**Kick-off: floor-standing five-axis arc welding robot arm**

Small makers of bicycle, furniture and seat frames can't find enough welders. Their seams are short and their batches repeat. They'd buy a robot from our catalogue if it cost far less than a general-purpose one, so price comes first. We plan on 200 a year.

**What it must do**
- Carry 3 kg at the torch.
- Reach 1,050 mm from the column's axis to the axis about which the torch turns, with 450 mm of vertical travel.
- Serve fixtures over a 270° sweep. The torch turns through 320° and tilts 80° each way.
- Swing a quarter turn between two fixtures within 2 s.
- Return to a seam within 0.5 mm.

**What it must fit**
- Four M16 floor anchors, under a base plate of at most 500 x 500 mm.
- Wire on 300 mm, 15 kg spools to EN ISO 544, changed without tools.
- An air-cooled 350 A machine torch with a Euro connector.
- 380 V three-phase supply, with 1.7 kW of motors in all. Drives and controller sit in a separate cabinet, which is another project.

**Conditions**
- Two shifts a day at 5 to 40 °C, among spatter and grinding dust. Welding current must stay out of the bearings.
- At most 200 kg with a full spool, without the cabinet, so that a shop crane can place it.
- Customers rearrange their cells. The arm must come off its footing and return to the same place without new anchors.
- ISO 10218-1 applies. Nothing may drop if the power fails.

**Our means**
We have the usual shop of a welding-equipment maker: machining, sheet metal, fabrication, painting and assembly. Regular suppliers offer castings, forgings, extrusions, mouldings, printed parts, gears, heat treatment and plating.

**Design reasoning**

## What really loads a welding arm

Welding itself pushes on nothing. The loads are the arm's weight, its acceleration, the drag of the cables and a crash into a stop.

I budget 20 kg for lift, wrist and payload, 10 kg for the second link with its drive, and 8 kg for the elbow drive. With links of 620 and 570 mm the reach is 1,190 mm. Stretched out, those masses give 9.81 x (20 x 1.19 + 10 x 1.0 + 8 x 0.62) = 380 N m about the shoulder, before the first link's own weight.

## Keeping gravity off the motors

| Choice | Taken | Alternative | Why it loses |
|---|---|---|---|
| Arm | two links swinging about vertical axes | upright jointed arm | its shoulder and elbow motors would hold the arm's weight all day; here the bearings do |
| Vertical travel | slide at the arm's end, about 20 kg | whole arm rises on the column, at least 75 kg with a full spool | over 735 N of weight against 680 N of drive |
| Shoulder gears | spur pair before the reducer | spur pair after it | 0.2 mm of tooth play at 134 mm radius becomes 1.8 mm at full reach; before the reducer it is 0.05 mm |
| Wire spool | on a tail of link 1 | on the floor | the wire would have to be pushed past the shoulder as well |

The tail costs little: 15.7 kg at 0.51 m adds 4 kg m² of inertia, and gives back 79 N m of balance.

## Five axes against their drives

| Axis | Needs | Has |
|---|---|---|
| Shoulder | 141 N m for the 2 s swing | 4 N m x 119.5 x 0.75 = 359, held to the reducer's 265 N m |
| Elbow | 47 N m to reach 140°/s in 0.5 s | 1.27 x 100 x 0.68 = 86, held to 82 N m |
| Lift | 20 kg x 9.81 = 196 N | 680 N, from 0.64 N m x 2 on a 10 mm lead at 85% efficiency |
| Turn | no weight to hold | 10 N m |
| Tilt | 3 kg at the tip, 261 mm out: 7.7 N m | 10 N m |

The shoulder's figure rests on an estimated 89 kg m² for arm and drive. At 100°/s its motor runs at 1,992 of its 2,000 rpm, so a higher ratio would cost speed.

## A shoulder with a hole through it

The harness must pass the shoulder. A motor on the axis would block it, so the 110 mm servo hangs beside the column. A 41-tooth pinion drives a 134-tooth wheel on 175 mm centres, and a hollow cycloidal reducer follows. An acetal sleeve with a 35 mm bore keeps grease and leads apart. The reducer's bearing may take 980 N m of tilting; less the 380 above, that leaves 600 for link 1's own weight, which is ample.

At ±152° a lug under link 1 meets a urethane block. The arm brings about 135 J; over 16 mm that is 8.4 kN on average, with an estimated peak of 17 kN.

## A lift that leaves its motor behind

The lift is a 48 mm aluminium tube with a size 15 rail on each side. The ball screw rides beside it without turning, and a belt turns the nut. Motor and brake therefore stay on link 2.

The turn motor sits on the head. A 26 x 3 mm tube carries its torque down to the wrist, away from the arc, and the tilt motor's leads hang inside it. At 10 N m it twists by 0.22°.

The torch stands 54 mm beside the turn axis. Its 20 mm cable then passes the 80 mm collar with 54 - 10 - 40 = 4 mm to spare while it runs straight; how far it bows is to be tested.

## Pieces at 200 a year

Link 1 milled from solid would start as a block of about 140 kg. A pattern and cores are the cheaper way at this volume.

| Pieces | Material | Process and what it asks |
|---|---|---|
| Links 1 and 2, gearcase halves | aluminium A356 | sand cast: 1.5° draft, a flat parting; seats milled |
| Base plate, collar, foot ring, column flange | steel S235 | laser cut, welded; the flange is faced after welding |
| Column, socket | steel S235 | sawn square tube |
| Pinion; centre gear | 16MnCr5; 42CrMo4 | hobbed, hardened |
| Neck; elbow flange | C45; aluminium 7075-T6 | turned |
| Tail tray; spool stand | S235; S355 | laser cut, folded |
| Spool cover and lid | ABS | vacuum formed: 3° draft |
| Lift tube | aluminium 6061-T6 | drawn tube, turned and milled |
| Drive shaft | steel S235 | precision tube, turned at its ends |
| Head box, lid and hood; wrist block and bracket; torch arm, holder and cap | aluminium 6061-T6 | milled from block |
| Guide cover | PA12 | powder printed: no tool for a curved shell |
| Torch insulator, feeder pad | phenolic laminate | turned, milled; they isolate the welding current |

Motors, reducers, bearings, seals, belts, rails, ball screw, feeder and torch are bought. All five motors have absolute encoders with battery backup.

## Leads that twist, and a cable that slides

The harness climbs the column, runs inside link 1 and arches over the elbow. Clips leave 890 mm free for the shoulder's 150°, or 169° a metre; the elbow's 130° spreads over 850 mm, or 153° a metre. The leads are good for 180°. A tall conduit takes up the lift's travel. The torch cable slides through two swivelling rings and keeps its slack in a loop at the wrist.

## Building it and getting back in

1. Weld base and column, clamp the column and bolt on the gearcase with its motor.
2. Screw link 1 down through the open top of its hub.
3. Build the elbow, then add link 2 with the lift drive.
4. Slide in the tube; add collar, head, drive shaft and wrist.
5. Fit tail, feeder and spool, then pull in the harness.

Each belt has a window through which it is led on and its tension read. The head's hood lifts off without disturbing a lead.

## Against the brief

| Target | Verdict |
|---|---|
| 3 kg payload | met: 7.7 N m at the tilt axis, and about 1 more for torch and arm, of 10; the torch cable's drag is to be tested |
| Reach 1,050 mm | met: 1,190 |
| Vertical travel 450 mm | met: 509 between pads, 499 in use |
| Sweep 270° | met: 300° |
| Turn 320°, tilt 80° each way | the joints give 360° and 90°; the torch cable at those limits is to be tested |
| Quarter turn in 2 s | 1.5 s by calculation (0.9 + 0.6); to be tested |
| Return within 0.5 mm | not shown: from 5 to 40 °C, 1,190 mm of aluminium grows by about 0.9 mm. The controller must correct for that at a reference point, which is still to be designed; then to be tested |
| Base plate 500 mm, four M16 | met: 450 mm |
| Spool without tools | met: a hand knob and a hand nut |
| Torch with Euro connector | met |
| 380 V, 1.7 kW | 1.7 kW met: 800 + 400 + 200 + 200 + 100 W; the motors run on 220 V, so the cabinet needs a transformer |
| Two shifts, spatter, 5 to 40 °C | the gearcases are sealed, but the lift's screw and rails are bare outside the guide. They need bellows, which the model lacks; life to be worked out, then tested |
| Welding current kept out | laminate at torch and feeder; to be tested |
| 200 kg with spool | 166 kg budgeted; the pieces add up to an estimated 178 kg; to be weighed |
| Off and back on its footing | screws press the column against two fixed sides; to be tested |
| ISO 10218-1, nothing drops | not yet met: the lift's brake holds through its belt, and if that breaks, about 20 kg comes down on whoever is at the fixture below. Before release the ball nut must get a brake of its own that also drops when the belt breaks. The model doesn't have this brake yet; whether one fits round the screw, whose axis is 31 mm from the tube, is still to be checked. The brakes on shoulder, elbow, lift and tilt are to be tested with the cabinet |
| Low price | not costed; every piece must be priced at 200 a year before release |

Weak spots still open:
- With the lift right down, the tip hangs 1,011 mm below the lower carriages. A 20 N side pull there bends the tube enough to move the tip by about 0.4 mm, which uses most of the 0.5 mm if cable drag varies. That drag must be measured, and the tube made stiffer if it varies so much.
- With the torch upright, its tip works between 108 and 607 mm above the floor. Higher tables need a plinth, which isn't drawn yet; buyers must be asked for their table heights.
- The shoulder leads run at 94% of their permitted twist. Their maker must confirm the life at that, or the loop must grow.
- The turn axis has no brake. It can't fall, but a tugged cable can turn it when the power is off. The risk assessment must settle whether its motor gets one.
- The column's clamp lever reaches 361 mm to one side of the axis, beyond the base plate. If buyers, still to be asked, can't spare that room, it can be taken off after clamping: one set screw holds it.

design.py (build123d, millimetres) builds the pieces and their assembly, and ends with product, the parts list, where each made piece names the folder of its shop programs. Its other words: bodies: what moves as one, the first standing still; joins: how the copies of a body hold; joints: a tree, each at 0 in the pose drawn; stops: copies that meet at the end of a range; couples: gears, screws, belts and cables; cables: drawn only; order: each copy with the way it comes from, and how far; show: about six seconds of the product at work; stands: false if it is held, hung or bolted down; mounted: what a wall, door or bench holds; yearly: how many are made in a year; spec: the ratings, loads, sizes and flows of such a product; turn: leaves its place by turning; drives: what moves each axis; tools: tool points with their payload. Part 1 of 6:

FILE: design.py
"""Five-axis swing-arm arc welding robot: shoulder, elbow, lift, torch turn and torch tilt."""

import functools
import math
import re
from collections import namedtuple

from build123d import *


# ---- Axes and pose. Names that end in _Z are heights above the floor, but for J3_WINDOW_Z and J4_WINDOW_Z, which are heights in their own pieces.
LINK1, LINK2 = 620, 570  # shoulder to elbow, elbow to lift axis
LINK1_ANGLE, LINK2_ANGLE, WRIST_ANGLE = 47, -56, -32  # from +x
SHOULDER_MIDDLE = -90  # where link 1 points in the middle of its sweep
SHOULDER_SWEEP, ELBOW_SWEEP, TURN_SWEEP, TILT_SWEEP = 150, 130, 180, 90  # to each side
TILT_Y, TILT_Z = -48, 614  # the tilt axis lies ahead of the turn axis
FIT, MILLED_FIT, PRESS = 0.03, 0.14, 0.02  # a pilot is this much under a bored or a milled hole; a bearing's seat this much under its ring
JOURNAL = 0.01  # k5: a shaft is this much over its bearing's bore
LEAD = 0.5  # lead-in chamfer
DOWEL_SLOT = 1  # the second dowel of a pair has this much room toward the first
DRAFT, CAST_R = 1.5, 3  # of the sand castings, and their inside corners
MARK_D, MARK_DEPTH = 2, 1  # dimples that line up at an axis's zero
PORT_M, PORT_PITCH, PORT_DEPTH, PORT_WAY, PORT_BOSS_D, PLUG_L = 8, 1, 14, 5.5, 18, 8  # grease ports for DIN 906 M8 x 1 taper plugs
BELT_COVER_T = 2

# ---- Base and column
BASE, BASE_T, ANCHOR_PITCH, ANCHOR_D = 450, 12, 380, 18  # four M16 anchors
FOOT_RING, FOOT_RING_T, JACK_PITCH, DRAIN_D = 244, 20, 100, 180
SOCKET, SOCKET_WALL, SOCKET_R = 220, 5, 10
COLLAR_D, COLLAR_T, COLLAR_Z = 320, 12, 183
LUG_Z = COLLAR_Z + COLLAR_T
LUG_NEAR, LUG_FAR, LUG_W, LUG_H, LUG_SCREW_X, LUG_SCREW_Y, LUG_THREAD = 104, 155, 64, 28, 136, 21, 30
CLAMP_Z = LUG_Z + LUG_H / 2
JACK_Z = BASE_T + FOOT_RING_T / 2
WAY_PLAY, WAY_R = 3, 5  # room for an EN 10219 tube at its largest, and its coat
BULKHEAD, BULKHEAD_T, BULKHEAD_HOLE, SEAM_W, SEAM_H = 190, 8, 60, 24, 4
CLAMP_HEAD_D, CLAMP_THREAD, CLAMP_LENGTH, LEVER_Y = 28, 58, 88, 174
LEVER_D, LEVER_END, LEVER_L, KNOB_D, KNOB_SHANK = 14, 30, 281, 40, 56
COLUMN, COLUMN_WALL, COLUMN_R, COLUMN_TOP_Z = 200, 4, 8, 667
FLANGE, FLANGE_T, FLANGE_STOCK, FLANGE_BORE, FLANGE_SCREW_OUT, FLANGE_SCREW_ALONG = 236, 11, 1, 110, 109, 62
PANEL_Z, PANEL_W, PANEL_H, PANEL_T, PANEL_RIM = 567, 150, 170, 3, 18  # connector panel at the back, above the lever's reach
PLUG_PITCH, PLUG_Y, PLUG_FLANGE_T, PLUG_BACK = 60, 38, 3, 14
BATTERY_Y, BATTERY_L, BATTERY_W, BATTERY_H, BATTERY_SCREWS, EAR_T = -16, 60, 36, 24, 69, 3
LEAD_Y, LEAD_Z = 30, 298  # where the shoulder motor's leads enter the column

# ---- Shoulder
HOUSING_Z, HOUSING_H, TOP_H = 686, 84, 71
TOP_Z = HOUSING_Z + HOUSING_H
HOUSING_R, LOBE_R, HOUSING_WALL, HOUSING_FLOOR, HOUSING_PAD = 173, 72, 8, 8, 8
BAND_H, BAND_DRAFT = 24, 5  # the housing's lowest part tapers more
RIM_SCREW_R, LOBE_SCREW_R, RIM_BOSS_R = 161, 61, 8
RIM_DOWEL_D, RIM_DOWEL_L, RIM_DOWEL_HOLE = 8, 24, 14
SLEEVE_SEAT, PINION_SEAT = 14, 18  # bosses on the housing's floor
DECK_T, REDUCER_SEAT, REDUCER_BOSS_D, RIB_T, SEAL_SEAT = 10, 44, 208, 8, 11  # inside the top
MODULE, PINION_TEETH, WHEEL_TEETH, BACKLASH = 2, 41, 134, 0.1
GEAR_CENTRES = MODULE * (PINION_TEETH + WHEEL_TEETH) / 2
WHEEL_W, WHEEL_RIM, WHEEL_WEB, WHEEL_WINDOW, PINION_W, PINION_HUB = 12, 10, 5, 68, 16, 20  # light, as they run before the reducer
J1_MOTOR_Z, J1_PLATE_T, MOTOR_RECESS = 585, 18, 4
CARTRIDGE_D, CARTRIDGE_FLANGE_D = 92, 108
CARTRIDGE_SPIGOT, CARTRIDGE_PILOT = 58, 56  # the spigot leaves a driver room at the screws round it
CARTRIDGE_Z, CARTRIDGE_TOP_Z, PINION_BEARING_Z, PINION_Z = J1_MOTOR_Z + J1_PLATE_T, 734, 648, 724
CARTRIDGE_TOP_PCD, CARTRIDGE_FOOT_PCD = 82, 72  # the threads end blind in the barrel's wall, so no grease gets out by them
SIGHT_L, SIGHT_H = 38, 11
PINION_SHAFT_Z, PINION_BORE, PINION_HUB_D, COUPLING_SCREW_Z, WEEP_D = 592, 20, 32, 612, 7
PINION_FLOAT = 1  # the upper bearing locates the shaft; the lower one slides in an H7 seat, this far off its shoulder
NECK_D, NECK_BORE, NECK_SPIGOT, NECK_PILOT, NECK_SEAL_D, SMALL_SEAL_W = 165, 46, 60, 76, 52, 7
SLEEVE_D, SLEEVE_BORE, SLEEVE_FLANGE, SLEEVE_FLANGE_T, SLEEVE_PCD, SLEEVE_L = 40, 35, 68, 5, 56, 140
O_RING_CORD, O_RING_SEAT_D, O_RING_SEAT = 2, 45, 1.6
# Link 1's lug meets a urethane block 2 degrees past each of the controller's limits. At full speed the arm and its drive carry 135 J:
# that squeezes the block by 16 with 17 kN, of which the reducer feels 1,050 N m, under the 1,325 that it may take in a crash.
STOP_LUG_FROM, STOP_LUG_TO, STOP_LUG_W, STOP_LUG_LOW, GUSSET_LOW, GUSSET_W = 104, 146, 24, -12, 16, 92
BUFFER_FROM, BUFFER_W, BUFFER_L, BUFFER_H, BUFFER_UP = 112, 34, 42, 25, 7
WEDGE_ANGLE, WEDGE_OFF, WEDGE_END, STOP_SUNK, STOP_FOOT_UP, STOP_SCREW = 24, 46, 153, 7, 6, (115, 60)
STOP_FOOT, STOP_PAD_ANGLE, DECK_PAD_T, STOP_THREAD = [(100, 66), (129, 79), (156, 18)], 40, 6, 16

# ---- Link 1, its tail and the welding gear on it
HUB_Z, HUB_R, HUB_H, HUB_WALL, HUB_FLOOR, HUB_DECK, HUB_MOUTH, HUB_SEAT_D = 861, 110, 169, 8, 16, 17, 126, 122
LID_D, LID_T, LID_PCD, EYE_X = 146, 2, 136, 87
PRESSURE_RING_T, HUB_DOWEL_L, HUB_DOWEL_IN, CLIP_POST_H = 6, 55, 10, 40
ZERO_PLATE_L, ZERO_PLATE_H, ZERO_PLATE_T, ZERO_PLATE_UP, ZERO_FLAT, ZERO_FLAT_H = 38, 10, 1.5, 12, 108, 18
BEAM1 = [(60, 61, 5, 126), (575, 50, 149, 242)]  # x, half width, underside, top
BEAM_WALL, BEAM_CORNER, FLARE_X, FLARE_HALF = 6, 10, 531, 66  # the beam flares into the barrel
BARREL_R, BARREL_Z, BARREL_H = 82, 996, 109
ARCH_X, ARCH_Z, ARCH_BOSS_R, ELBOW_PEG_Z, PEG_PAD = 446, 1087, 31, 1093, 30
ELBOW_GLAND_X, ELBOW_GLAND_Y, ELBOW_GLAND_Z = 500, 53, 1040
TRAY_Z, TRAY_END, TRAY_FRONT, TRAY_W, TRAY_T, TRAY_R = 1000, -580, -58, 220, 6, 7.5
TRAY_TIP, TRAY_DEEP, TRAY_KNEE = 34, 123, -238
TRAY_INSIDE = TRAY_W / 2 - TRAY_T
TRAY_GAP, TAIL_PLAY = 2, 0.3  # the tray's room round the hub as cast, and at each side of the stub until its screws are tight
TAIL_HALF = TRAY_INSIDE - TAIL_PLAY
TAIL_END, TAIL_FRONT, TAIL_LOW, TAIL_HIGH, TAIL_CHEEK = -232, -50, 60, 125, 15  # the stub that carries the tray
TRAY_SCREW_X, SPREADER_X, TRIO_Z, TRIO_R = -206, -416, 956, 15
EARTH_X, EARTH_Z = -468, 948  # the bolt for the site's bonding lead
STAND_X, STAND_Y, STAND_W, STAND_H, STAND_T, STAND_R, STAND_LEAN = -528, -35, 88, 283, 6, 10, 4
STAND_FLANGE, STAND_FLANGE_TOP, STAND_FOOT, STAND_SCREW_PITCH, STAND_SCREW_Y = 48, 20, 44, 60, (-64, -86)
SPOOL_Z = 1229
SPOOL_X = STAND_X + (SPOOL_Z - TRAY_Z) * math.tan(math.radians(STAND_LEAN))
COVER_R, COVER_DEPTH, COVER_WALL, COVER_RIM, COVER_SCREW_PITCH, GRIP_DEPTH = 177, 88, 2.2, 3, 84, 30
SKIRT_H, SKIRT_PLAY, SKIRT_BRIM = 8, 0.5, 1
SPOOL_D, SPOOL_W, SPOOL_BORE, SPOOL_OFF = 300, 100, 52, 26  # EN ISO 544 spool S 300
FEEDER_X, FEEDER_Y, FEEDER_Z, FEEDER_TILT = -271, -10, 1042, 16
FEEDER_L, FEEDER_W, FEEDER_H, WIRE_Y, WIRE_H = 240, 170, 206, 25, 106
PAD_FROM, PAD_L, PAD_W, PAD_T, PAD_SCREWS = 40, 130, 136, 20, (82, 128)
BRACKET_FROM, BRACKET_TO, BRACKET_T, BRACKET_SCREWS, FEEDER_SCREW_PITCH = -240, -135, 3, (-222, -153), 84

# ---- Elbow
ELBOW_BEARING_Z, ELBOW_FLANGE_Z, LINK2_Z = 1076, 1107, 1118
CUP_Z = ELBOW_BEARING_Z - 4  # the flexspline's boss
SPLINE_LEDGE = 16
ELBOW_FLANGE_D, ELBOW_FLANGE_PILOT, FOOT_PCD, ELBOW_SEAL_D, CUP_ROOM = 160, 40, 140, 100, 66
CASE_H, CASE_R, CASE_END_R, CASE_SCREW_R, CASE_BOSS_D, CASE_BOSS_H, CASE_PILOT_H = 33, 64, 36, 55, 70, 26, 10
INPUT_SEAL_SHAFT, INPUT_SEAL_D, INPUT_SEAL_SEAT, CASE_LAND_D, CASE_RECESS_D = 20, 35, 9, 27, 40
ELBOW_PORT_ANGLE, ELBOW_PORT_Z = 78.75, (1035, 1063)  # between two of the spline's screws: in above the teeth, out below them
CASE_Z = BARREL_Z - CASE_H
J2_PLATE_T, J2_PULLEY_Z = 10, 973
J2_TRAVEL = (6.5, 1.5)  # of a motor on its slots: to slacken its belt, and to tension it
J2_WINDOW_X, J2_WINDOW_L, J2_WINDOW_W, J2_COVER_SCREWS = -9, 76, 54, 66
# Link 2's buffer meets a peg 18 degrees past each limit, before the harness is harmed; from full speed, 29 J, it presses with 12 kN.
ELBOW_PEG_R, ELBOW_PEG_ANGLE, PEG_D, PEG_H, ELBOW_BUFFER_D, ELBOW_BUFFER_H = 120, 163, 20, 23, 40, 22
PEG_IN, PIN_D, PIN_FOOT_D, PIN_IN, PIN_WALL, PEG_PRESS = 28, 16, 24, 24, 7, 0.03
ZERO_PIN_D, ZERO_PIN_X, ZERO_PIN_IN = 6, -70, 10  # with the arm straight, a setting pin drops through link 2 into the barrel

# ---- Link 2 and the lift
FOOT_R, FOOT_T, KNUCKLE_R, KNUCKLE_TOP_R, KNUCKLE_H = 88, 11, 55, 46, 100
BEAM2 = [(0, 44, 9, 98), (410, 44, 35, 111)]  # x, half width, underside, top
SWELL_X, SWELL = 125, 5  # it is widest a little way out from the knuckle
POST_X, POST_SEAT, POST_D, POST_L, POST_STUD = 88, 107, 24, 250, 17
RISER_X, RISER_SEAT = 348, 115
POST_BOSS_R, RISER_BOSS_R, PEG_BOSS_R = 17, 29, 25
CARRIAGE_PAD = 36
DRIVE_FROM, DRIVE_LOW, DRIVE_TOP, DRIVE_STEP = 400, 23, 125, 530
GUIDE_W, CHEEK_T, GUIDE_BACK, GUIDE_FRONT, GUIDE_LOW, GUIDE_TOP = 118, 9, -44, 33, -40, 139
GUIDE_BULGE, GUIDE_COVER_T, WIPER_T = 15, 3, 6
CARRIAGE_Z = (1119, 1217)
TUBE_D, TUBE_BORE, TUBE_END_D, TUBE_END_BORE, TUBE_FLAT, TUBE_PCD, TUBE_Z, HEAD_Z = 48, 30, 47, 31, 21.5, 39, 783, 1598
TUBE_L = HEAD_Z - TUBE_Z
RAIL_Z, RAIL_L, RAIL_PITCH, RAIL_HOLES, RAIL_W, CARRIAGE_H, CARRIAGE_SQUARE = 853, 700, 60, 12, 15, 28, 26  # profile rail 15
# The stops' pads lie outside the rail, on the solid wiper. From full speed, 4.5 J, a pad gives 4 and presses with 2.1 kN.
STOP_W, LOWER_STOP_L, UPPER_STOP_L = 20, 27, 39
STOP_H, STOP_LEG, STOP_PAD_T, STOP_PAD_W, STOP_PAD_OUT = 32, 19, 12, 15, 16.5
SCREW_X, SCREW_D, SCREW_LEAD, NUT_Z, NUT_PCD, NUT_FLANGE_T = -55, 16, 10, 1211, 38, 10  # ball screw 16 x 10
NUT_SEAT_Z, NUT_LOWER_Z, NUT_LEDGE, NUT_LEDGE_D, NUT_ROOM_D, NUT_SPACER_L = 1194, 1160, 4, 43, 50, 5
RETAINER_L, RETAINER_W, RETAINER_T, RETAINER_SUNK, RETAINER_SCREWS = 52, 76, 3, 2, 64
J3_PLATE_T, J3_TRAVEL = 8, (4.5, 1)
J3_WINDOW_X, J3_WINDOW_Z, J3_WINDOW_L, J3_WINDOW_H, J3_COVER_SCREWS = 478, 107, 60, 26, 76
J3_MOTOR_Z = LINK2_Z + DRIVE_TOP + J3_PLATE_T

# ---- Head
HEAD_W, HEAD_FRONT, HEAD_BACK, HEAD_CORNER, HEAD_H, HEAD_WALL, HEAD_FLOOR = 154, 57, -68, -52, 83, 4, 14
HEAD_BOSS_D, HEAD_BOSS_H = 68, 24
HEAD_LID_T, HEAD_STEP_H, STEP_FRONT, LINER_HOLE, J4_TRAVEL = 6, 24, 35, 18, (5, 1)
STEP_ROOF = 10  # over the lid's rear pocket; it takes the blind threads of board and connector
J4_WINDOW_Y, J4_WINDOW_Z, J4_WINDOW_L, J4_WINDOW_H = -20, 14, 26, 12
HOOD_Z = HEAD_Z + HEAD_H + HEAD_LID_T + HEAD_STEP_H
HOOD_NEAR, HOOD_H, HOOD_WALL, HOOD_ROOF, HOOD_CONDUIT, HOOD_GLAND = -10, 64, 3, 7, (-43, 16), (-41, 24)
CORNER_X, CORNER_Y, CORNER_R, CORNER_GAP = -16, 42, 10.5, 0.3  # where the hood parts from the conduit's stand
TOWER_D, TOWER_BORE, TOWER_PCD, TOWER_H, TOWER_PILOT, TOWER_RECESS, SHAFT_WAY = 78, 50, 66, 22.5, 56, 2, 29
CONNECTOR_X, CONNECTOR_Y, CONNECTOR_L, CONNECTOR_W, CONNECTOR_H, CONNECTOR_SCREWS = -46, 48, 22, 14, 16, 29
BOARD_X, BOARD_Y, BOARD_L, BOARD_W, BOARD_T, BOARD_EDGE, STANDOFF = 0, 41, 56, 44, 1.6, 4, 8
HANGER_X, HANGER_Y, HANGER_T, HANGER_L, HANGER_EYE, HANGER_TURN, HANGER_SCREW_Y = 22, 80, 18, 123, 96, 25, (44, 58)
HANGER_PLATE_W = 32
TENON_D, TENON_W, TENON_H = 20, 14, 4

# ---- Wrist
CLAMP_RING_D, CLAMP_RING_H = 60, 25
WRIST_COLLAR_Z, WRIST_BEARING_Z, WRIST_SPACER_L = 718, 725, 8
CIRCLIP_T, CIRCLIP_GROOVE_D, CIRCLIP_GROOVE_W = 2, 55, 2.15  # DIN 472, 52 x 2
DRIVE_SHAFT_D, DRIVE_SHAFT_BORE, DRIVE_SHAFT_Z, DRIVE_SHAFT_L, JOURNAL_L, SHAFT_FLAT, SHAFT_FLAT_L = 26, 20, 672, 932, 94, 11.7, 8
SHAFT_HUB_D, SHAFT_HUB_T, SHAFT_HUB_RIM, SHAFT_HUB_SPIGOT, HUB_SEAT_BORE, WELD_BEVEL = 48, 6, 1.5, 20, 20.5, 2
LINER_D, LINER_WALL, LINER_Z, LINER_L = 12, 0.5, 1602, 104
WRIST_POST_D, WRIST_POST_TOP_Z, WRIST_PLATE_T, WRIST_PLATE_W, WRIST_PLATE_END, LEAD_EXIT = 52, 716, 8, 44, 40, 18
WRIST_NECK_D, WRIST_NECK_Z = 50, 690
SLIT, CLAMP_SCREW_Y, CLAMP_SCREW_Z, CLAMP_SEAT = 2, 18.5, (684, 704), 9
J5_MOTOR_X, J5_STEP_X, J5_SEAT_X, BLOCK_R, BLOCK_NARROW = 12, 37, 68, 37, 24
GUARD_FROM, GUARD_TO, GUARD_SKIRT_TO, GUARD_T, GUARD_DEEP = -89, -29, 10, 1.5, 26
ARM_T, ARM_R = 12, 28
# The torch stands beside the turn axis, so that its cable passes post and collar at every tilt.
TORCH_X, TORCH_AHEAD, TORCH_D, TORCH_TOP, TORCH_BODY, TORCH_BEND = 54, 75, 38, 20, 141, 35
HOLDER_Z, HOLDER_H, HOLDER_BACK, CAP_FRONT, CAP_SCREWS = 520, 26, 35, 27, 52
INSULATOR_D, INSULATOR_FLANGE, INSULATOR_FLANGE_T, TORCH_PIN_Y = 43, 58, 4, 25.5
DOWEL_D, DOWEL_L = 4, 10  # of the wrist and the torch's mount

# ---- Depths of the counterbores, by their screws
SUNK = {"cartridge": 5, "plate": 7, "rim": 7, "shoulder stop": 8.5, "hub": 2, "feeder": 8, "outer ring": 5.4, "inner ring": 7, "case": 12,
        "foot": 2, "rail": 5.3, "carriage": 4.5, "stop": 18.5, "head": 6.5, "tower": 6.5, "hanger": 5, "tenon": 8.5, "hood": 32, "collar": 6,
        "arm": 4, "holder": 5.5, "cap": 10}

# ---- Standard parts
PITCH = {3: 0.5, 4: 0.7, 5: 0.8, 6: 1, 8: 1.25, 10: 1.5, 12: 1.75, 16: 2, 20: 1.5, 32: 1.5}  # M20 and M32: gland threads
CLEARANCE = {3: 3.4, 4: 4.5, 5: 5.5, 6: 6.6, 8: 9, 10: 11, 12: 13.5, 16: 17.5}
COUNTERBORE = {3: 6.5, 4: 8, 5: 10, 6: 11, 8: 15, 10: 18}
CAP_HEAD = {3: 5.5, 4: 7, 5: 8.5, 6: 10, 8: 13, 10: 16, 12: 18}
HEX_KEY = {3: 2.5, 4: 3, 5: 4, 6: 5, 8: 6, 10: 8, 12: 10}
KEY_IN_SHAFT, KEY_IN_HUB = {3: 1.8, 4: 2.5, 5: 3, 6: 3.5}, {3: 1.4, 4: 1.8, 5: 2.3, 6: 2.8}  # DIN 6885
Bearing = namedtuple("Bearing", "bore od width")
B6005, B6002, B6807, B6205 = Bearing(25, 47, 12), Bearing(15, 32, 9), Bearing(35, 47, 7), Bearing(25, 52, 15)
KM6 = Bearing(30, 45, 7)  # DIN 981 lock nut
CROSSED, CROSSED_INNER_PCD, CROSSED_OUTER_PCD = Bearing(55, 120, 15), 65, 105
Servo = namedtuple("Servo", "frame length flange pilot pcd screw shaft reach key cap_d cap_l")
SERVO_110 = Servo(110, 187, 17, 95, 130, 8, 19, 55, 6, 84, 58)
SERVO_80 = Servo(80, 165, 10, 70, 90, 5, 14, 32, 5, 0, 30)
SERVO_60_BRAKE = Servo(60, 122, 8, 50, 70, 4, 11, 30, 4, 56, 26)
SERVO_60 = Servo(60, 78, 8, 50, 70, 4, 11, 30, 4, 0, 21)
SERVO_40 = Servo(40, 81, 6, 30, 46, 4, 8, 25, 3, 0, 20)
Reducer = namedtuple("Reducer",
                     "od flange pcd count screw body depth face face_d face_pcd face_count face_screw bore shaft stub stub_d stub_pcd stub_screw")
CYCLOIDAL, CYCLOIDAL_RATIO = Reducer(190, 16, 172, 12, 8, 150, 30, 28, 130, 104, 8, 10, 43, 52, 10, 72, 58, 6), 36.57
STRAIN_14, STRAIN_14_RATIO = Reducer(74, 7, 64, 8, 3, 54, 26, 19, 45, 34, 8, 3, 14, 18, 7.5, 27, 20.5, 3), 100
CUP_OD, CUP_W, CUP_PCD, CUP_PD, CUP_L = 85, 10, 75, 63.5, 21.8  # strain wave set 25
CUP_HUB, CUP_SHAFT, CUP_BOSS_PCD, CUP_BORE, CUP_BOSS_T = 5.2, 11, 30, 20, 5
CUP_RATIO = 80
Pulley = namedtuple("Pulley", "pitch teeth bore key hub_d hub_l")
J2_MOTOR_PULLEY, J2_INPUT_PULLEY, J2_BELT = Pulley(5, 24, 14, 5, 28, 8), Pulley(5, 30, 15, 5, 32, 8), 64
J3_MOTOR_PULLEY, J3_NUT_PULLEY, J3_BELT = Pulley(3, 28, 11, 4, 22, 7.5), Pulley(3, 56, 19, 0, 0, 0), 75
J4_MOTOR_PULLEY, J4_SHAFT_PULLEY, J4_BELT = Pulley(3, 36, 11, 4, 22, 7.5), Pulley(3, 32, 14, 0, 32, 8), 61
END_WASHERS = {"Pinion": (8.4, 30, 5), "Generator": (4.3, 16, 3), "Pulley": (5.3, 20, 3)}  # bore, diameter, thickness
BELT_W, PULLEY_FACE, PULLEY_FLANGE = 9, 10.5, 1.25
Shell = namedtuple("Shell", "flange screws thread back pins")
# MIL-DTL-5015 box receptacles 28-12 and 24-28: neither takes the other's plug.
POWER_SHELL, SIGNAL_SHELL = Shell(50.8, 39.67, 44.45, 41.3, (14, 9, 3)), Shell(44.45, 34.93, 38.1, 34.9, (14, 8, 2))
Clip = namedtuple("Clip", "bore wall width screw reach")
HARNESS_CLIP, LEAD_CLIP, CLIP_TAB = Clip(21, 2.3, 12, 5, 20), Clip(9, 1.5, 9, 3, 11), 1.6


def belt_centres(a, b, teeth):
    """The distance between two pulleys that a belt of so many teeth asks for."""
    free = (teeth - (a.teeth + b.teeth) / 2) * a.pitch
    return (free + math.sqrt(free**2 - 2 * ((a.teeth - b.teeth) * a.pitch / math.pi) ** 2)) / 4


# ---- Sizes that follow from those above
J1_FLANGE_Z = TOP_Z + REDUCER_SEAT - CYCLOIDAL.flange
NECK_Z = J1_FLANGE_Z + CYCLOIDAL.face
WHEEL_Z = J1_FLANGE_Z - CYCLOIDAL.depth - CYCLOIDAL.stub - WHEEL_W
SPLINE_Z = CUP_Z - CUP_L
LEDGE_Z = SPLINE_Z - CUP_W
GENERATOR_Z = LEDGE_Z - CUP_HUB
J2_MOTOR_X = -belt_centres(J2_MOTOR_PULLEY, J2_INPUT_PULLEY, J2_BELT)
J2_MOTOR_Z = CASE_Z - J2_PLATE_T
J2_LOWER_BEARING_Z, J2_UPPER_BEARING_Z = BARREL_Z + 0.5, BARREL_Z + CASE_BOSS_H - B6002.width
J2_SPACER_L = J2_UPPER_BEARING_Z - J2_LOWER_BEARING_Z - B6002.width
J3_MOTOR_X = SCREW_X - belt_centres(J3_MOTOR_PULLEY, J3_NUT_PULLEY, J3_BELT)
J3_PULLEY_Z = J3_MOTOR_Z - SERVO_60_BRAKE.reach
J4_MOTOR_Y = -belt_centres(J4_MOTOR_PULLEY, J4_SHAFT_PULLEY, J4_BELT)
J4_PULLEY_Z = HOOD_Z - SERVO_60.reach
TOWER_Z = HEAD_Z + HEAD_FLOOR
J4_SEAT_Z = TOWER_Z + TOWER_H + STRAIN_14.flange
J4_FACE_Z = J4_SEAT_Z - STRAIN_14.face
COLLAR_ROOF_Z = WRIST_BEARING_Z + 2 * B6205.width + WRIST_SPACER_L
ARM_X, J5_STUB_X = J5_SEAT_X + STRAIN_14.face, J5_SEAT_X - STRAIN_14.depth - STRAIN_14.stub
WRIST_PLATE_Z = TILT_Z + BLOCK_R
LOWER_STOP_Z, UPPER_STOP_Z, UPPER_STOP_FOOT = TUBE_Z + CLAMP_RING_H, HEAD_Z - UPPER_STOP_L, UPPER_STOP_L - HEAD_BOSS_H - 1
LOWER_PAD_Z, UPPER_PAD_Z = LOWER_STOP_Z + LOWER_STOP_L, UPPER_STOP_Z - STOP_PAD_T
LOWER_WIPER_Z, UPPER_WIPER_TOP = LINK2_Z + GUIDE_LOW - WIPER_T, LINK2_Z + GUIDE_TOP + WIPER_T
LIFT_RANGE = [UPPER_WIPER_TOP - UPPER_PAD_Z, LOWER_WIPER_Z - LOWER_PAD_Z - STOP_PAD_T]  # from pad to pad; the controller keeps 5 short of each

UP, DOWN, EAST, WEST, NORTH, SOUTH = (0, 0, 1), (0, 0, -1), (1, 0, 0), (-1, 0, 0), (0, 1, 0), (0, -1, 0)
STANDING, HANGING = (Align.CENTER, Align.CENTER, Align.MIN), (Align.CENTER, Align.CENTER, Align.MAX)
SLOPE = math.tan(math.radians(DRAFT))


# ---- Hole patterns


def polar(radius, angles, x=0, y=0):
    return [(x + radius * math.cos(math.radians(a)), y + radius * math.sin(math.radians(a))) for a in angles]


def circle_of(count, pcd, start=0, x=0, y=0):
    return polar(pcd / 2, [start + 360 * k / count for k in range(count)], x, y)


def grid(xs, ys):
    return [(x, y) for x in xs for y in ys]


def both(size, middle=0):
    return (middle - size / 2, middle + size / 2)


def at_z(spots, z):
    return [(x, y, z) for x, y in spots]


def at_y(spots, y):
    return [(x, y, z) for x, z in spots]


def at_x(spots, x):
    return [(x, y, z) for y, z in spots]


def motor_holes(servo, x=0, y=0):
    return circle_of(2 if servo.frame < 50 else 4, servo.pcd, 45, x, y)


ANCHOR_HOLES = grid(both(ANCHOR_PITCH), both(ANCHOR_PITCH))
LUG_HOLES = grid([LUG_SCREW_X], both(2 * LUG_SCREW_Y))
JACK_SPOTS = grid(both(JACK_PITCH), [JACK_Z])
COLLAR_HOLES = LUG_HOLES + [(y, x) for x, y in LUG_HOLES]
FLANGE_HOLES = grid(both(2 * FLANGE_SCREW_OUT), both(2 * FLANGE_SCREW_ALONG)) + grid(both(2 * FLANGE_SCREW_ALONG), both(2 * FLANGE_SCREW_OUT))
PANEL_HOLES = grid(both(PANEL_W - PANEL_RIM), both(PANEL_H - PANEL_RIM))
PLUG_SPOTS = grid(both(PLUG_PITCH), [PLUG_Y])
PLUG_HOLES = [spot for (x, y), shell in zip(PLUG_SPOTS, (POWER_SHELL, SIGNAL_SHELL)) for spot in grid(both(shell.screws, x), both(shell.screws, y))]
BATTERY_HOLES = grid(both(BATTERY_SCREWS), [BATTERY_Y])
PANEL_EARTH, PANEL_CLIP = (-44, -50), (-HARNESS_CLIP.reach, -50)
RIM_HOLES = polar(RIM_SCREW_R, range(-135, 136, 30)) + polar(LOBE_SCREW_R, (135, -135), -GEAR_CENTRES)
RIM_DOWELS = polar(RIM_SCREW_R, (90, -90))
# Ports that fill, vent and drain the gearcase, and hold each half while it is machined
FILL_HOLES, DRAIN_HOLES = polar(136, (0, 140, -140)), polar(136, (0, 90, -90))
CARTRIDGE_TOP_HOLES, CARTRIDGE_FOOT_HOLES = circle_of(4, CARTRIDGE_TOP_PCD, 0), circle_of(4, CARTRIDGE_FOOT_PCD, 45)
SLEEVE_HOLES = circle_of(3, SLEEVE_PCD)
J1_CASE_HOLES, J1_FACE_HOLES, J1_STUB_HOLES = circle_of(12, CYCLOIDAL.pcd), circle_of(8, CYCLOIDAL.face_pcd), circle_of(6, CYCLOIDAL.stub_pcd)
SMALL_CASE_HOLES, SMALL_FACE_HOLES, SMALL_STUB_HOLES = circle_of(8, STRAIN_14.pcd), circle_of(8, STRAIN_14.face_pcd), circle_of(6, STRAIN_14.stub_pcd)
WINDOWS = circle_of(6, CYCLOIDAL.pcd)
STOP_TURN, DECK_MARK = Rot(0, 0, SHOULDER_MIDDLE + 180), polar(HUB_R + 2, [SHOULDER_MIDDLE - 90])
STOP_HOLES = grid([STOP_SCREW[0]], both(2 * STOP_SCREW[1]))
DECK_STOP_HOLES = [tuple((STOP_TURN * Pos(*spot)).position)[:2] for spot in STOP_HOLES]
HUB_CLIP, HUB_DOWEL = polar(CYCLOIDAL.face_pcd / 2, (22.5, 112.5))
ELBOW_PEGS = polar(ELBOW_PEG_R, (ELBOW_PEG_ANGLE, -ELBOW_PEG_ANGLE), LINK1)
LID_HOLES = circle_of(4, LID_PCD, 45)
TRAY_TRIO, SPREADER_TRIO = (circle_of(3, 2 * TRIO_R, 0, x, TRIO_Z) for x in (TRAY_SCREW_X, SPREADER_X))
STAND_HOLES = grid(both(STAND_SCREW_PITCH, STAND_X), STAND_SCREW_Y)
COVER_HOLES = grid([0], both(COVER_SCREW_PITCH))
BRACKET_HOLES = grid(BRACKET_SCREWS, both(FEEDER_SCREW_PITCH, FEEDER_Y))
PAD_HOLES = grid(both(PAD_L - 40, PAD_FROM + PAD_L / 2), both(FEEDER_SCREW_PITCH))
OUTER_RING_HOLES, INNER_RING_HOLES = circle_of(8, CROSSED_OUTER_PCD), circle_of(8, CROSSED_INNER_PCD)
SPLINE_HOLES, CUP_HOLES = circle_of(16, CUP_PCD), circle_of(8, CUP_BOSS_PCD)
FOOT_HOLES = polar(FOOT_PCD / 2, (65, 110, 155, -155, -110, -65))
CASE_HOLES = polar(CASE_SCREW_R, (25, 72, 120, -25, -72, -120))
J2_PLATE_HOLES, J2_COVER_HOLES = polar(CASE_SCREW_R, (0, 96, 138, -96, -138)), grid([0], both(J2_COVER_SCREWS))
ELBOW_PORT_WAY = (*polar(1, [ELBOW_PORT_ANGLE])[0], 0)
ELBOW_PORTS = [(*polar(BARREL_R, [ELBOW_PORT_ANGLE], LINK1)[0], z - HUB_Z) for z in ELBOW_PORT_Z]
CHEEK_Y = both(GUIDE_W - CHEEK_T)
J3_PLATE_HOLES = grid((DRIVE_FROM + 22, DRIVE_STEP - 14), CHEEK_Y)
J3_COVER_HOLES = grid(both(J3_COVER_SCREWS), [0])
J3_GLAND_X, J3_GLAND_Y = DRIVE_FROM + 19, 22
WIPER_HOLES = grid((-31, 23), CHEEK_Y)
GUIDE_COVER_HOLES = grid(CHEEK_Y, (GUIDE_LOW + 22, GUIDE_TOP - 22))
CARRIAGE_HOLES = [spot for z in CARRIAGE_Z for spot in grid(both(CARRIAGE_SQUARE), both(CARRIAGE_SQUARE, z))]
RAIL_HOLE_Z = [RAIL_Z + RAIL_L / 2 + RAIL_PITCH * (k - (RAIL_HOLES - 1) / 2) for k in range(RAIL_HOLES)]
LOWER_STOP_HOLES, UPPER_STOP_HOLES = both(14, LOWER_STOP_L / 2), (UPPER_STOP_FOOT / 2,)
LOWER_STOP_HOLE_Z, UPPER_STOP_HOLE_Z = [LOWER_STOP_Z + z for z in LOWER_STOP_HOLES], [UPPER_STOP_Z + z for z in UPPER_STOP_HOLES]
TUBE_HOLES, NUT_HOLES, TOWER_HOLES = circle_of(6, TUBE_PCD), circle_of(4, NUT_PCD, 45), circle_of(4, TOWER_PCD, 22.5)
RETAINER_HOLES = grid([0], both(RETAINER_SCREWS))
CONNECTOR_HOLES, HEAD_CLIP = grid([CONNECTOR_X], both(CONNECTOR_SCREWS, CONNECTOR_Y)), (-23, 1 + LEAD_CLIP.reach)
HEAD_LID_HOLES = [(HEAD_FRONT - 7, y) for y in both(HEAD_W - 22)] + [(HEAD_CORNER + 7, 11 - HEAD_W / 2), (HEAD_BACK + 7, HOOD_NEAR - 12)]
HOOD_HOLES = [(STEP_FRONT - 6, HOOD_NEAR + 6), (STEP_FRONT - 6, HEAD_W / 2 - 6), (HEAD_BACK + 6, HEAD_W / 2 - 6)]
CORNER_HOLES = grid([HEAD_BACK + 6], (HOOD_NEAR + 6, CORNER_Y - 6))
BOARD_PLUGS = {"trunk": (-19, 0), "turn": (0, -15), "tilt": (19, 0)}
BOARD_HOLES = grid(both(BOARD_L - 2 * BOARD_EDGE), both(BOARD_W - 2 * BOARD_EDGE))
BLOCK_HOLES, BLOCK_DOWELS = grid((19, 33), both(28, TILT_Y)), grid((16, 36), [TILT_Y])
GUARD_HOLES = grid([GUARD_TO - 8], both(22, TILT_Y))
ARM_HOLES, ARM_DOWELS = (grid([y - TORCH_AHEAD], both(pitch, HOLDER_Z + HOLDER_H / 2 - TILT_Z)) for y, pitch in ((28, 14), (9, 16)))
CAP_HOLES = grid(both(CAP_SCREWS), [HOLDER_H / 2])


# ---- Features that many pieces share


def seats(points, out):
    """Places whose z axis points out of the work."""
    return [Location(Plane(origin=p, z_dir=out)) for p in points]


def holes(points, out, d, depth):
    with Locations(*seats(points, out)):
        Cylinder(d / 2, depth, align=HANGING, mode=Mode.SUBTRACT)


def core_hole(m):
    return round(m - PITCH[m], 1)


def tapped(points, out, m, depth, blind=True):
    """Threads at the major diameter; under a blind one the core hole runs on for three pitches."""
    holes(points, out, m, depth)
    if blind:
        holes(points, out, core_hole(m), depth + 3 * PITCH[m])


def cleared(points, out, m, depth, sunk=0):
    holes(points, out, CLEARANCE[m], depth)
    if sunk:
        holes(points, out, COUNTERBORE[m], sunk)


def countersunk(points, out, m, depth):
    """For ISO 10642 heads."""
    holes(points, out, CLEARANCE[m], depth)
    with Locations(*seats(points, out)):
        Cone(m / 2, 1.12 * m, 0.62 * m, align=HANGING, mode=Mode.SUBTRACT)


def mark(point, out):
    holes([point], out, MARK_D, MARK_DEPTH)


def port(points, out, wall):
    """A fine thread in which a taper plug binds; in a thick wall a passage runs on from it."""
    holes(points, out, PORT_M, PORT_DEPTH)
    if wall > PORT_DEPTH:
        holes(points, out, PORT_M - PORT_PITCH, PORT_DEPTH + 3 * PORT_PITCH)
        holes(points, out, PORT_WAY, wall)


def seat(point, out, d, depth):
    """A bore that locates something, with its lead-in."""
    holes([point], out, d, depth)
    with Locations(*seats([point], out)):
        Cone(d / 2 - LEAD, d / 2 + LEAD, 2 * LEAD, align=HANGING, mode=Mode.SUBTRACT)


def dowel_pair(points, out, d, depth):
    """For two dowels that are fast in the mating piece: a reamed hole locates, and a slot that points at it clocks."""
    hole, slot = (Vector(p) for p in points)
    holes([hole], out, d, depth)
    with BuildSketch(Plane(slot, x_dir=slot - hole, z_dir=out)) as flat:
        SlotCenterToCenter(DOWEL_SLOT, d + FIT)
    extrude(flat.sketch, depth, dir=-Vector(out), mode=Mode.SUBTRACT)


def spigot(point, out, d, height, play=FIT):
    """A pilot for a bore of d, with its lead-in."""
    r = (d - play) / 2
    with Locations(*seats([point], out)):
        add(Solid.revolve(half_section([(0, 0), (r, 0), (r, height, LEAD), (0, height)]), 360, Axis.Z))


def chamfered(profile):
    """The corners (r, z) of a half section; a third number chamfers that corner."""
    points = []
    for k, (r, z, *size) in enumerate(profile):
        for other in (profile[k - 1], profile[(k + 1) % len(profile)]) if size else ():
            way = math.dist((r, z), other[:2])
            points.append((r + (other[0] - r) * size[0] / way, z + (other[1] - z) * size[0] / way))
        points += [] if size else [(r, z)]
    return points


def half_section(profile):
    return Face(Wire.make_polygon([(r, 0, z) for r, z in chamfered(profile)]))


def plate(points, radius=0):
    """A flat outline with rounded corners."""
    with BuildSketch() as flat:
        Polygon(*points, align=None)
        if radius:
            fillet(flat.vertices(), radius)
    return flat.sketch


def blended(radius, *sketches):
    """Their union, with the inside corners that an end mill leaves."""
    with BuildSketch() as flat:
        add(list(sketches))
        offset(amount=radius)
        offset(amount=-radius)
    return flat.sketch


def rounded(width, height, radius, x=0, y=0):
    return plate([(x - width / 2, y - height / 2), (x + width / 2, y - height / 2), (x + width / 2, y + height / 2), (x - width / 2, y + height / 2)],
                 radius)


def slots(spots, width, travel, heading=0):
    """They let a motor's mount move along the heading to slacken its belt, and back to tension it."""
    slacken, tension = travel
    with BuildSketch() as flat:
        with Locations(*[polar((tension - slacken) / 2, [heading], x, y)[0] for x, y in spots]):
            SlotCenterToCenter(slacken + tension, width, rotation=heading)
    return flat.sketch


def disc_of(radius):
    return Sketch([Face(Wire.make_circle(radius))])


def prism(sketch, plane, amount, taper=0, mode=Mode.ADD):
    extrude(plane * sketch, amount, dir=plane.z_dir, taper=taper, mode=mode)


def level(z):
    return Plane.XY.offset(z)


def pear(r1, r2, x):
    """Two circles, at 0 and at x, and their tangents."""
    s = (r1 - r2) / x
    c = math.sqrt(1 - s * s)
    with BuildSketch() as flat:
        with BuildLine():
            ThreePointArc((r1 * s, r1 * c), (-math.copysign(r1, x), 0), (r1 * s, -r1 * c))
            Line((r1 * s, -r1 * c), (x + r2 * s, -r2 * c))
            ThreePointArc((x + r2 * s, -r2 * c), (x + math.copysign(r2, x), 0), (x + r2 * s, r2 * c))
            Line((x + r2 * s, r2 * c), (r1 * s, r1 * c))
        make_face()
    return flat.sketch


def key_seat(shaft, key, z, length):
    """A DIN 6885 seat on the +x side of a shaft, centred on z."""
    with BuildSketch(Plane.YZ.offset(shaft / 2 - KEY_IN_SHAFT[key])) as slot:
        with Locations((0, z)):
            SlotOverall(length, key, rotation=90)
    extrude(slot.sketch, key, dir=EAST, mode=Mode.SUBTRACT)


def keyway(bore, key, length):
    """A DIN 6885 keyway on the +x side of a hub that stands on z = 0."""
    Box(bore / 2 + KEY_IN_HUB[key], key, length, align=(Align.MIN, Align.CENTER, Align.MIN), mode=Mode.SUBTRACT)


def toothed(teeth):
    """An involute spur gear of 20 degrees, with a tooth on +x."""
    pitch_r = MODULE * teeth / 2
    base, root, tip = pitch_r * math.cos(math.radians(20)), pitch_r - 1.25 * MODULE, pitch_r + MODULE
    involute = lambda r: math.tan(a := math.acos(min(base / r, 1))) - a
    half = lambda r: (math.pi * MODULE / 2 - BACKLASH) / (2 * pitch_r) + involute(pitch_r) - involute(r)
    spot = lambda r, a: (r * math.cos(a), r * math.sin(a), 0)
    edges, step = [], 2 * math.pi / teeth
    for a in (k * step for k in range(teeth)):
        rise, fall = ([spot(r, a + side * half(r)) for r in (root, pitch_r, tip)] for side in (-1, 1))
        edges += [Edge.make_three_point_arc(*rise), Edge.make_line(rise[2], fall[2]), Edge.make_three_point_arc(*fall[::-1]),
                  Edge.make_line(fall[0], spot(root, a + step - half(root)))]
    return Face(Wire(edges))


def folded(web, flanges, t, r):
    """Sheet with flanges folded up square. Each flange: its edge from a to b, with the web on the left, and its outline past the bend."""
    with BuildPart() as sheet:
        prism(web, Plane.XY, t)
        for a, b, outline in flanges:
            a, b = Vector(a), Vector(b)
            along = (b - a).normalized()
            out, rise = along.cross(Vector(UP)), Vector(0, 0, t)
            revolve(Face(Wire.make_polygon([a, b, b + rise, a + rise])), Axis(a + Vector(0, 0, t + r), -along), 90)
            prism(outline, Plane(a + out * r + Vector(0, 0, t + r), x_dir=along, z_dir=out), t)
    return sheet.part


def cast_section(x, half, low, high, corner):
    """A link's outline across x: top and underside fall away from the parting plane y = 0 by the draft."""
    fall = half * SLOPE
    with BuildSketch(Plane.YZ.offset(x)) as flat:
        Polygon((0, low), (half, low + fall), (half, high - fall), (0, high), (-half, high - fall), (-half, low + fall), align=None)
        if corner:
            fillet([v for v in flat.vertices() if abs(v.X) > 1], corner)
    return flat.sketch.face()


def cast_beam(rows, corner):
    """Rows of x, half width, underside and top."""
    return Solid.make_loft([cast_section(*row, corner).outer_wire() for row in rows], ruled=True)


def cast_drum(x, radius, low, high, stock):
    """An upright boss; with stock, its ends carry it and the draft."""
    drum = Solid.make_cylinder(radius, high - low + 20, Plane((x, 0, low - 10))) if stock else Solid.make_cylinder(radius, high - low,
            Plane((x, 0, low)))
    grow = stock + radius * SLOPE
    return (drum & cast_beam([(x + way * (radius + 1), radius + 1, low - grow, high + grow) for way in (-1, 1)], 0)).solid() if stock else drum


def side_drafted(points, half):
    """A side outline (x, z) drawn out to both sides of the parting plane."""
    with BuildPart() as block:
        for way in (1, -1):
            face = Face(Wire.make_polygon([(x, 0, z) for x, z in points[::way]]))
            extrude(face, half, dir=face.normal_at(), taper=DRAFT * 0.7)
    return block.part


# ---- Base and column


def column_way():
    """The screws hold the column against its -x and -y sides, which are the robot's datum; all the play lies on the screws' sides."""
    return rounded(COLUMN + WAY_PLAY, COLUMN + WAY_PLAY, WAY_R, WAY_PLAY / 2, WAY_PLAY / 2)


def make_base_plate():
    with BuildPart() as base:
        with BuildSketch():
            RectangleRounded(BASE, BASE, 35)
            Circle(DRAIN_D / 2, mode=Mode.SUBTRACT)  # vents and drains the column
        extrude(amount=BASE_T)
        for spot in at_z(ANCHOR_HOLES, BASE_T):
            seat(spot, UP, ANCHOR_D, BASE_T)
    return base.part


def make_foot_ring():
    """Its jack screws press the column's foot against the two far sides, as the lugs' screws do at the collar."""
    with BuildPart() as ring:
        with BuildSketch():
            RectangleRounded(FOOT_RING, FOOT_RING, 22)
            add(column_way(), mode=Mode.SUBTRACT)
        extrude(amount=FOOT_RING_T)
        spots, wall = [(u, z - BASE_T) for u, z in JACK_SPOTS], (FOOT_RING - COLUMN) / 2
        tapped(at_x(spots, FOOT_RING / 2), EAST, 12, wall, blind=False)
        tapped(at_y(spots, FOOT_RING / 2), NORTH, 12, wall, blind=False)
    return ring.part


SOCKET_Z = BASE_T + FOOT_RING_T


def make_socket():
    with BuildPart() as socket:
        with BuildSketch():
            RectangleRounded(SOCKET, SOCKET, SOCKET_R)
            offset(amount=-SOCKET_WALL, mode=Mode.SUBTRACT)
        extrude(amount=COLLAR_Z - SOCKET_Z)
    return socket.part


def make_base_collar():
    with BuildPart() as collar:
        with BuildSketch():
            Circle(COLLAR_D / 2)
            add(column_way(), mode=Mode.SUBTRACT)
        extrude(amount=COLLAR_T)
        tapped(at_z(COLLAR_HOLES, COLLAR_T), UP, 12, COLLAR_T, blind=False)
    return collar.part


def make_clamp_lug():
    with BuildPart() as lug:
        prism(plate([(LUG_NEAR, -LUG_W / 2), (LUG_FAR, -LUG_W / 2), (LUG_FAR, LUG_W / 2), (LUG_NEAR, LUG_W / 2)], 5), Plane.XY, LUG_H)
        cleared(at_z(LUG_HOLES, LUG_H), UP, 12, LUG_H)
        tapped([(LUG_FAR, 0, LUG_H / 2)], EAST, 16, LUG_THREAD, blind=False)
        holes([(LUG_NEAR, 0, LUG_H / 2)], WEST, CLEARANCE[16], LUG_FAR - LUG_NEAR - LUG_THREAD)
    return lug.part


CLAMP_SCREW = [(0, 0), (8, 0, 1.5), (8, CLAMP_THREAD - 2), (6.5, CLAMP_THREAD - 2), (6.5, CLAMP_THREAD + 2), (CLAMP_HEAD_D / 2, CLAMP_THREAD + 2, 1),
               (CLAMP_HEAD_D / 2, CLAMP_LENGTH, 1), (0, CLAMP_LENGTH)]


def make_clamp_screw():
    """The lever goes through its head from either side, so that it can lie level when the clamp bites."""
    with BuildPart() as screw:
        revolve(half_section(CLAMP_SCREW), Axis.Z)
        holes([(CLAMP_HEAD_D / 2, 0, LEVER_Y - COLUMN / 2)], EAST, LEVER_D, CLAMP_HEAD_D)
        tapped([(0, 0, CLAMP_LENGTH)], UP, 6, 9, blind=False)
    return screw.part


def stud_end(m, length, z, way):
    """A threaded end with its relief, as part of a half section that runs from the shoulder at z to the tip."""
    relief = 2 * PITCH[m]
    return [(m / 2 - PITCH[m] * 0.75, z), (m / 2 - PITCH[m] * 0.75, z + way * relief), (m / 2, z + way * relief),
            (m / 2, z + way * length, PITCH[m] * 0.7), (0, z + way * length)]


LEVER = [(0, 0), (LEVER_D / 2 - 0.05, 0, LEAD), (LEVER_D / 2 - 0.05, LEVER_END), (LEVER_D / 2, LEVER_END + 1), (LEVER_D / 2, LEVER_L, LEAD),
         *stud_end(10, 20, LEVER_L, 1)]


def make_lever():
    with BuildPart() as lever:
        revolve(half_section(LEVER), Axis.Z)
    return lever.part


def make_column():
    with BuildPart() as column:
        with BuildSketch():
            RectangleRounded(COLUMN, COLUMN, COLUMN_R)
            offset(amount=-COLUMN_WALL, mode=Mode.SUBTRACT)
        extrude(amount=COLUMN_TOP_Z - BASE_T)
        with BuildSketch(Plane.XZ.offset(-COLUMN / 2)):
            with Locations((0, PANEL_Z - BASE_T)):
                RectangleRounded(PANEL_W - 2 * PANEL_RIM, PANEL_H - 2 * PANEL_RIM, 10)
        extrude(amount=COLUMN_WALL, mode=Mode.SUBTRACT)
        tapped([(x, COLUMN / 2, PANEL_Z - BASE_T + z) for x, z in PANEL_HOLES], NORTH, 4, COLUMN_WALL, blind=False)
        tapped([(-COLUMN / 2, LEAD_Y, LEAD_Z - BASE_T)], WEST, 20, COLUMN_WALL, blind=False)
    return column.part

def make_bulkhead():
    """Welded hard against the walls behind the clamp's screws and the jack screws, which would dent them; a notch clears the tube's seam."""
    with BuildPart() as bulkhead:
        with BuildSketch():
            RectangleRounded(BULKHEAD, BULKHEAD, COLUMN_R)
            Circle(BULKHEAD_HOLE / 2, mode=Mode.SUBTRACT)
            with Locations((0, -BULKHEAD / 2)):
                RectangleRounded(SEAM_W, 2 * SEAM_H, 3, mode=Mode.SUBTRACT)
        extrude(amount=BULKHEAD_T)
    return bulkhead.part


def make_column_flange():
    with BuildPart() as flange:
        with BuildSketch():
            RectangleRounded(FLANGE, FLANGE, 22)
        extrude(amount=FLANGE_T)
        seat((0, 0, FLANGE_T), UP, FLANGE_BORE, FLANGE_T)
        cleared(at_z(FLANGE_HOLES, FLANGE_T), UP, 8, FLANGE_T)
    return flange.part


def make_connector_panel():
    with BuildPart() as panel:
        with BuildSketch():
            RectangleRounded(PANEL_W, PANEL_H, 6)
        extrude(amount=PANEL_T)
        cleared(at_z(PANEL_HOLES, PANEL_T), UP, 4, PANEL_T)
        for spot, shell in zip(PLUG_SPOTS, (POWER_SHELL, SIGNAL_SHELL)):
            holes(at_z([spot], PANEL_T), UP, math.ceil(shell.back + 0.5), PANEL_T)
        holes([(0, BATTERY_Y, PANEL_T)], UP, 7, PANEL_T)
        tapped(at_z(PLUG_HOLES + BATTERY_HOLES, PANEL_T), UP, 3, PANEL_T, blind=False)
        tapped(at_z([PANEL_CLIP], PANEL_T), UP, 5, PANEL_T, blind=False)
        tapped(at_z([PANEL_EARTH], PANEL_T), UP, 6, PANEL_T, blind=False)
    return panel.part


# ---- Shoulder


def pocket_round(outline, screws, boss, radius):
    """A pocket that leaves a boss round each screw, with all its corners rounded."""
    with BuildSketch() as flat:
        add(outline)
        with Locations(*screws):
            Circle(boss, mode=Mode.SUBTRACT)
        offset(amount=-radius)
        offset(amount=radius)
    return flat.sketch


def gearcase_outline(inset=0, bosses=False):
    """The wheel's circle and the pinion's lobe, blended."""
    big, small, blend = HOUSING_R - inset, LOBE_R - inset, 16 + inset
    x = ((small + blend) ** 2 - (big + blend) ** 2 - GEAR_CENTRES**2) / (2 * GEAR_CENTRES)
    centre, lobe = Vector(x, math.sqrt((big + blend) ** 2 - x * x)), Vector(-GEAR_CENTRES, 0)
    a, b = centre * big / (big + blend), lobe + (centre - lobe) * small / (small + blend)
    with BuildSketch() as flat:
        with BuildLine():
            ThreePointArc((a.X, -a.Y), (big, 0), a)
            RadiusArc(a, b, blend)
            ThreePointArc(b, (-GEAR_CENTRES - small, 0), (b.X, -b.Y))
            RadiusArc((b.X, -b.Y), (a.X, -a.Y), blend)
        make_face()
    return pocket_round(flat.sketch, RIM_HOLES + RIM_DOWELS, RIM_BOSS_R, 6) if bosses else flat.sketch


def drafted_boss(spots, z, d, height):
    """Cast bosses of d at their ends, from z up or down, with a fillet at the root."""
    root = d / 2 + 3 * SLOPE * abs(height)
    with BuildPart(mode=Mode.PRIVATE) as boss:
        revolve(half_section([(0, -1), (root + CAST_R + 0.5, -1), (root + CAST_R + 0.5, 0), (root, 0), (d / 2, abs(height)), (0, abs(height))]),
                Axis.Z)
        fillet([e for e in boss.edges().filter_by(GeomType.CIRCLE) if abs(e.radius - root) < 0.01], CAST_R)
    with Locations(*seats(at_z(spots, z), UP if height > 0 else DOWN)):
        add(boss.part)


def gearcase_room(rim, depth, stock):
    """The hollow of a half, from the plane of its rim."""
    with BuildPart(mode=Mode.PRIVATE) as room:
        prism(gearcase_outline(HOUSING_WALL - stock * SLOPE, True), rim, depth, DRAFT)
        fillet(room.faces().sort_by(Axis(rim.origin, rim.z_dir))[-1].edges(), CAST_R)
    return room.part


@functools.cache
def housing_casting(stock=0):
    """The dark lower half of the gearcase, parted at its rim."""
    with BuildPart() as housing:
        rim = Plane((0, 0, HOUSING_H + stock), x_dir=EAST, z_dir=DOWN)
        prism(gearcase_outline(-stock * SLOPE), rim, HOUSING_H + stock - BAND_H, DRAFT)
        prism(gearcase_outline((HOUSING_H - BAND_H) * SLOPE), Plane((0, 0, BAND_H), x_dir=EAST, z_dir=DOWN), BAND_H, BAND_DRAFT)
        add(gearcase_room(rim, HOUSING_H + stock - HOUSING_FLOOR, stock), mode=Mode.SUBTRACT)
        pad = blended(8, rounded(FLANGE + 2, FLANGE + 2, 24), Pos(-GEAR_CENTRES, 0) * disc_of(CARTRIDGE_FLANGE_D / 2 + 6))
        prism(pad, Plane((0, 0, 0), x_dir=EAST, z_dir=DOWN), HOUSING_PAD + stock, 2 * DRAFT)
        drafted_boss(FLANGE_HOLES, HOUSING_FLOOR, 22, 10)
        drafted_boss(DRAIN_HOLES, HOUSING_FLOOR, PORT_BOSS_D, PORT_DEPTH - HOUSING_FLOOR)
        drafted_boss([(0, 0)], HOUSING_FLOOR, SLEEVE_FLANGE + 6 - 6 * SLOPE * stock, SLEEVE_SEAT + stock - HOUSING_FLOOR)
        drafted_boss([(-GEAR_CENTRES, 0)], HOUSING_FLOOR, 2 * LOBE_R - 15, PINION_SEAT - HOUSING_FLOOR)
    return housing.part


def make_shoulder_housing():
    pinion = [(x - GEAR_CENTRES, y) for x, y in CARTRIDGE_TOP_HOLES]
    with BuildPart() as housing:
        add(housing_casting())
        spigot((0, 0, -HOUSING_PAD), DOWN, FLANGE_BORE, 4, MILLED_FIT)
        tapped(at_z(FLANGE_HOLES, -HOUSING_PAD), DOWN, 8, 16)
        seat((-GEAR_CENTRES, 0, -HOUSING_PAD), DOWN, CARTRIDGE_SPIGOT, HOUSING_PAD + PINION_SEAT)
        cleared(at_z(pinion, PINION_SEAT), UP, 6, PINION_SEAT + HOUSING_PAD, sunk=SUNK["cartridge"])
        holes([(0, 0, SLEEVE_SEAT)], UP, O_RING_SEAT_D, O_RING_SEAT)
        holes([(0, 0, SLEEVE_SEAT)], UP, SLEEVE_D, SLEEVE_SEAT + HOUSING_PAD + 4)
        seat((0, 0, -HOUSING_PAD - 4), DOWN, SLEEVE_D, 1)
        tapped(at_z(SLEEVE_HOLES, SLEEVE_SEAT), UP, 4, 10)
        tapped(at_z(RIM_HOLES, HOUSING_H), UP, 6, 18)
        holes(at_z(RIM_DOWELS, HOUSING_H), UP, RIM_DOWEL_D, RIM_DOWEL_HOLE)
        port(at_z(DRAIN_HOLES, 0), DOWN, PORT_DEPTH)
    return housing.part
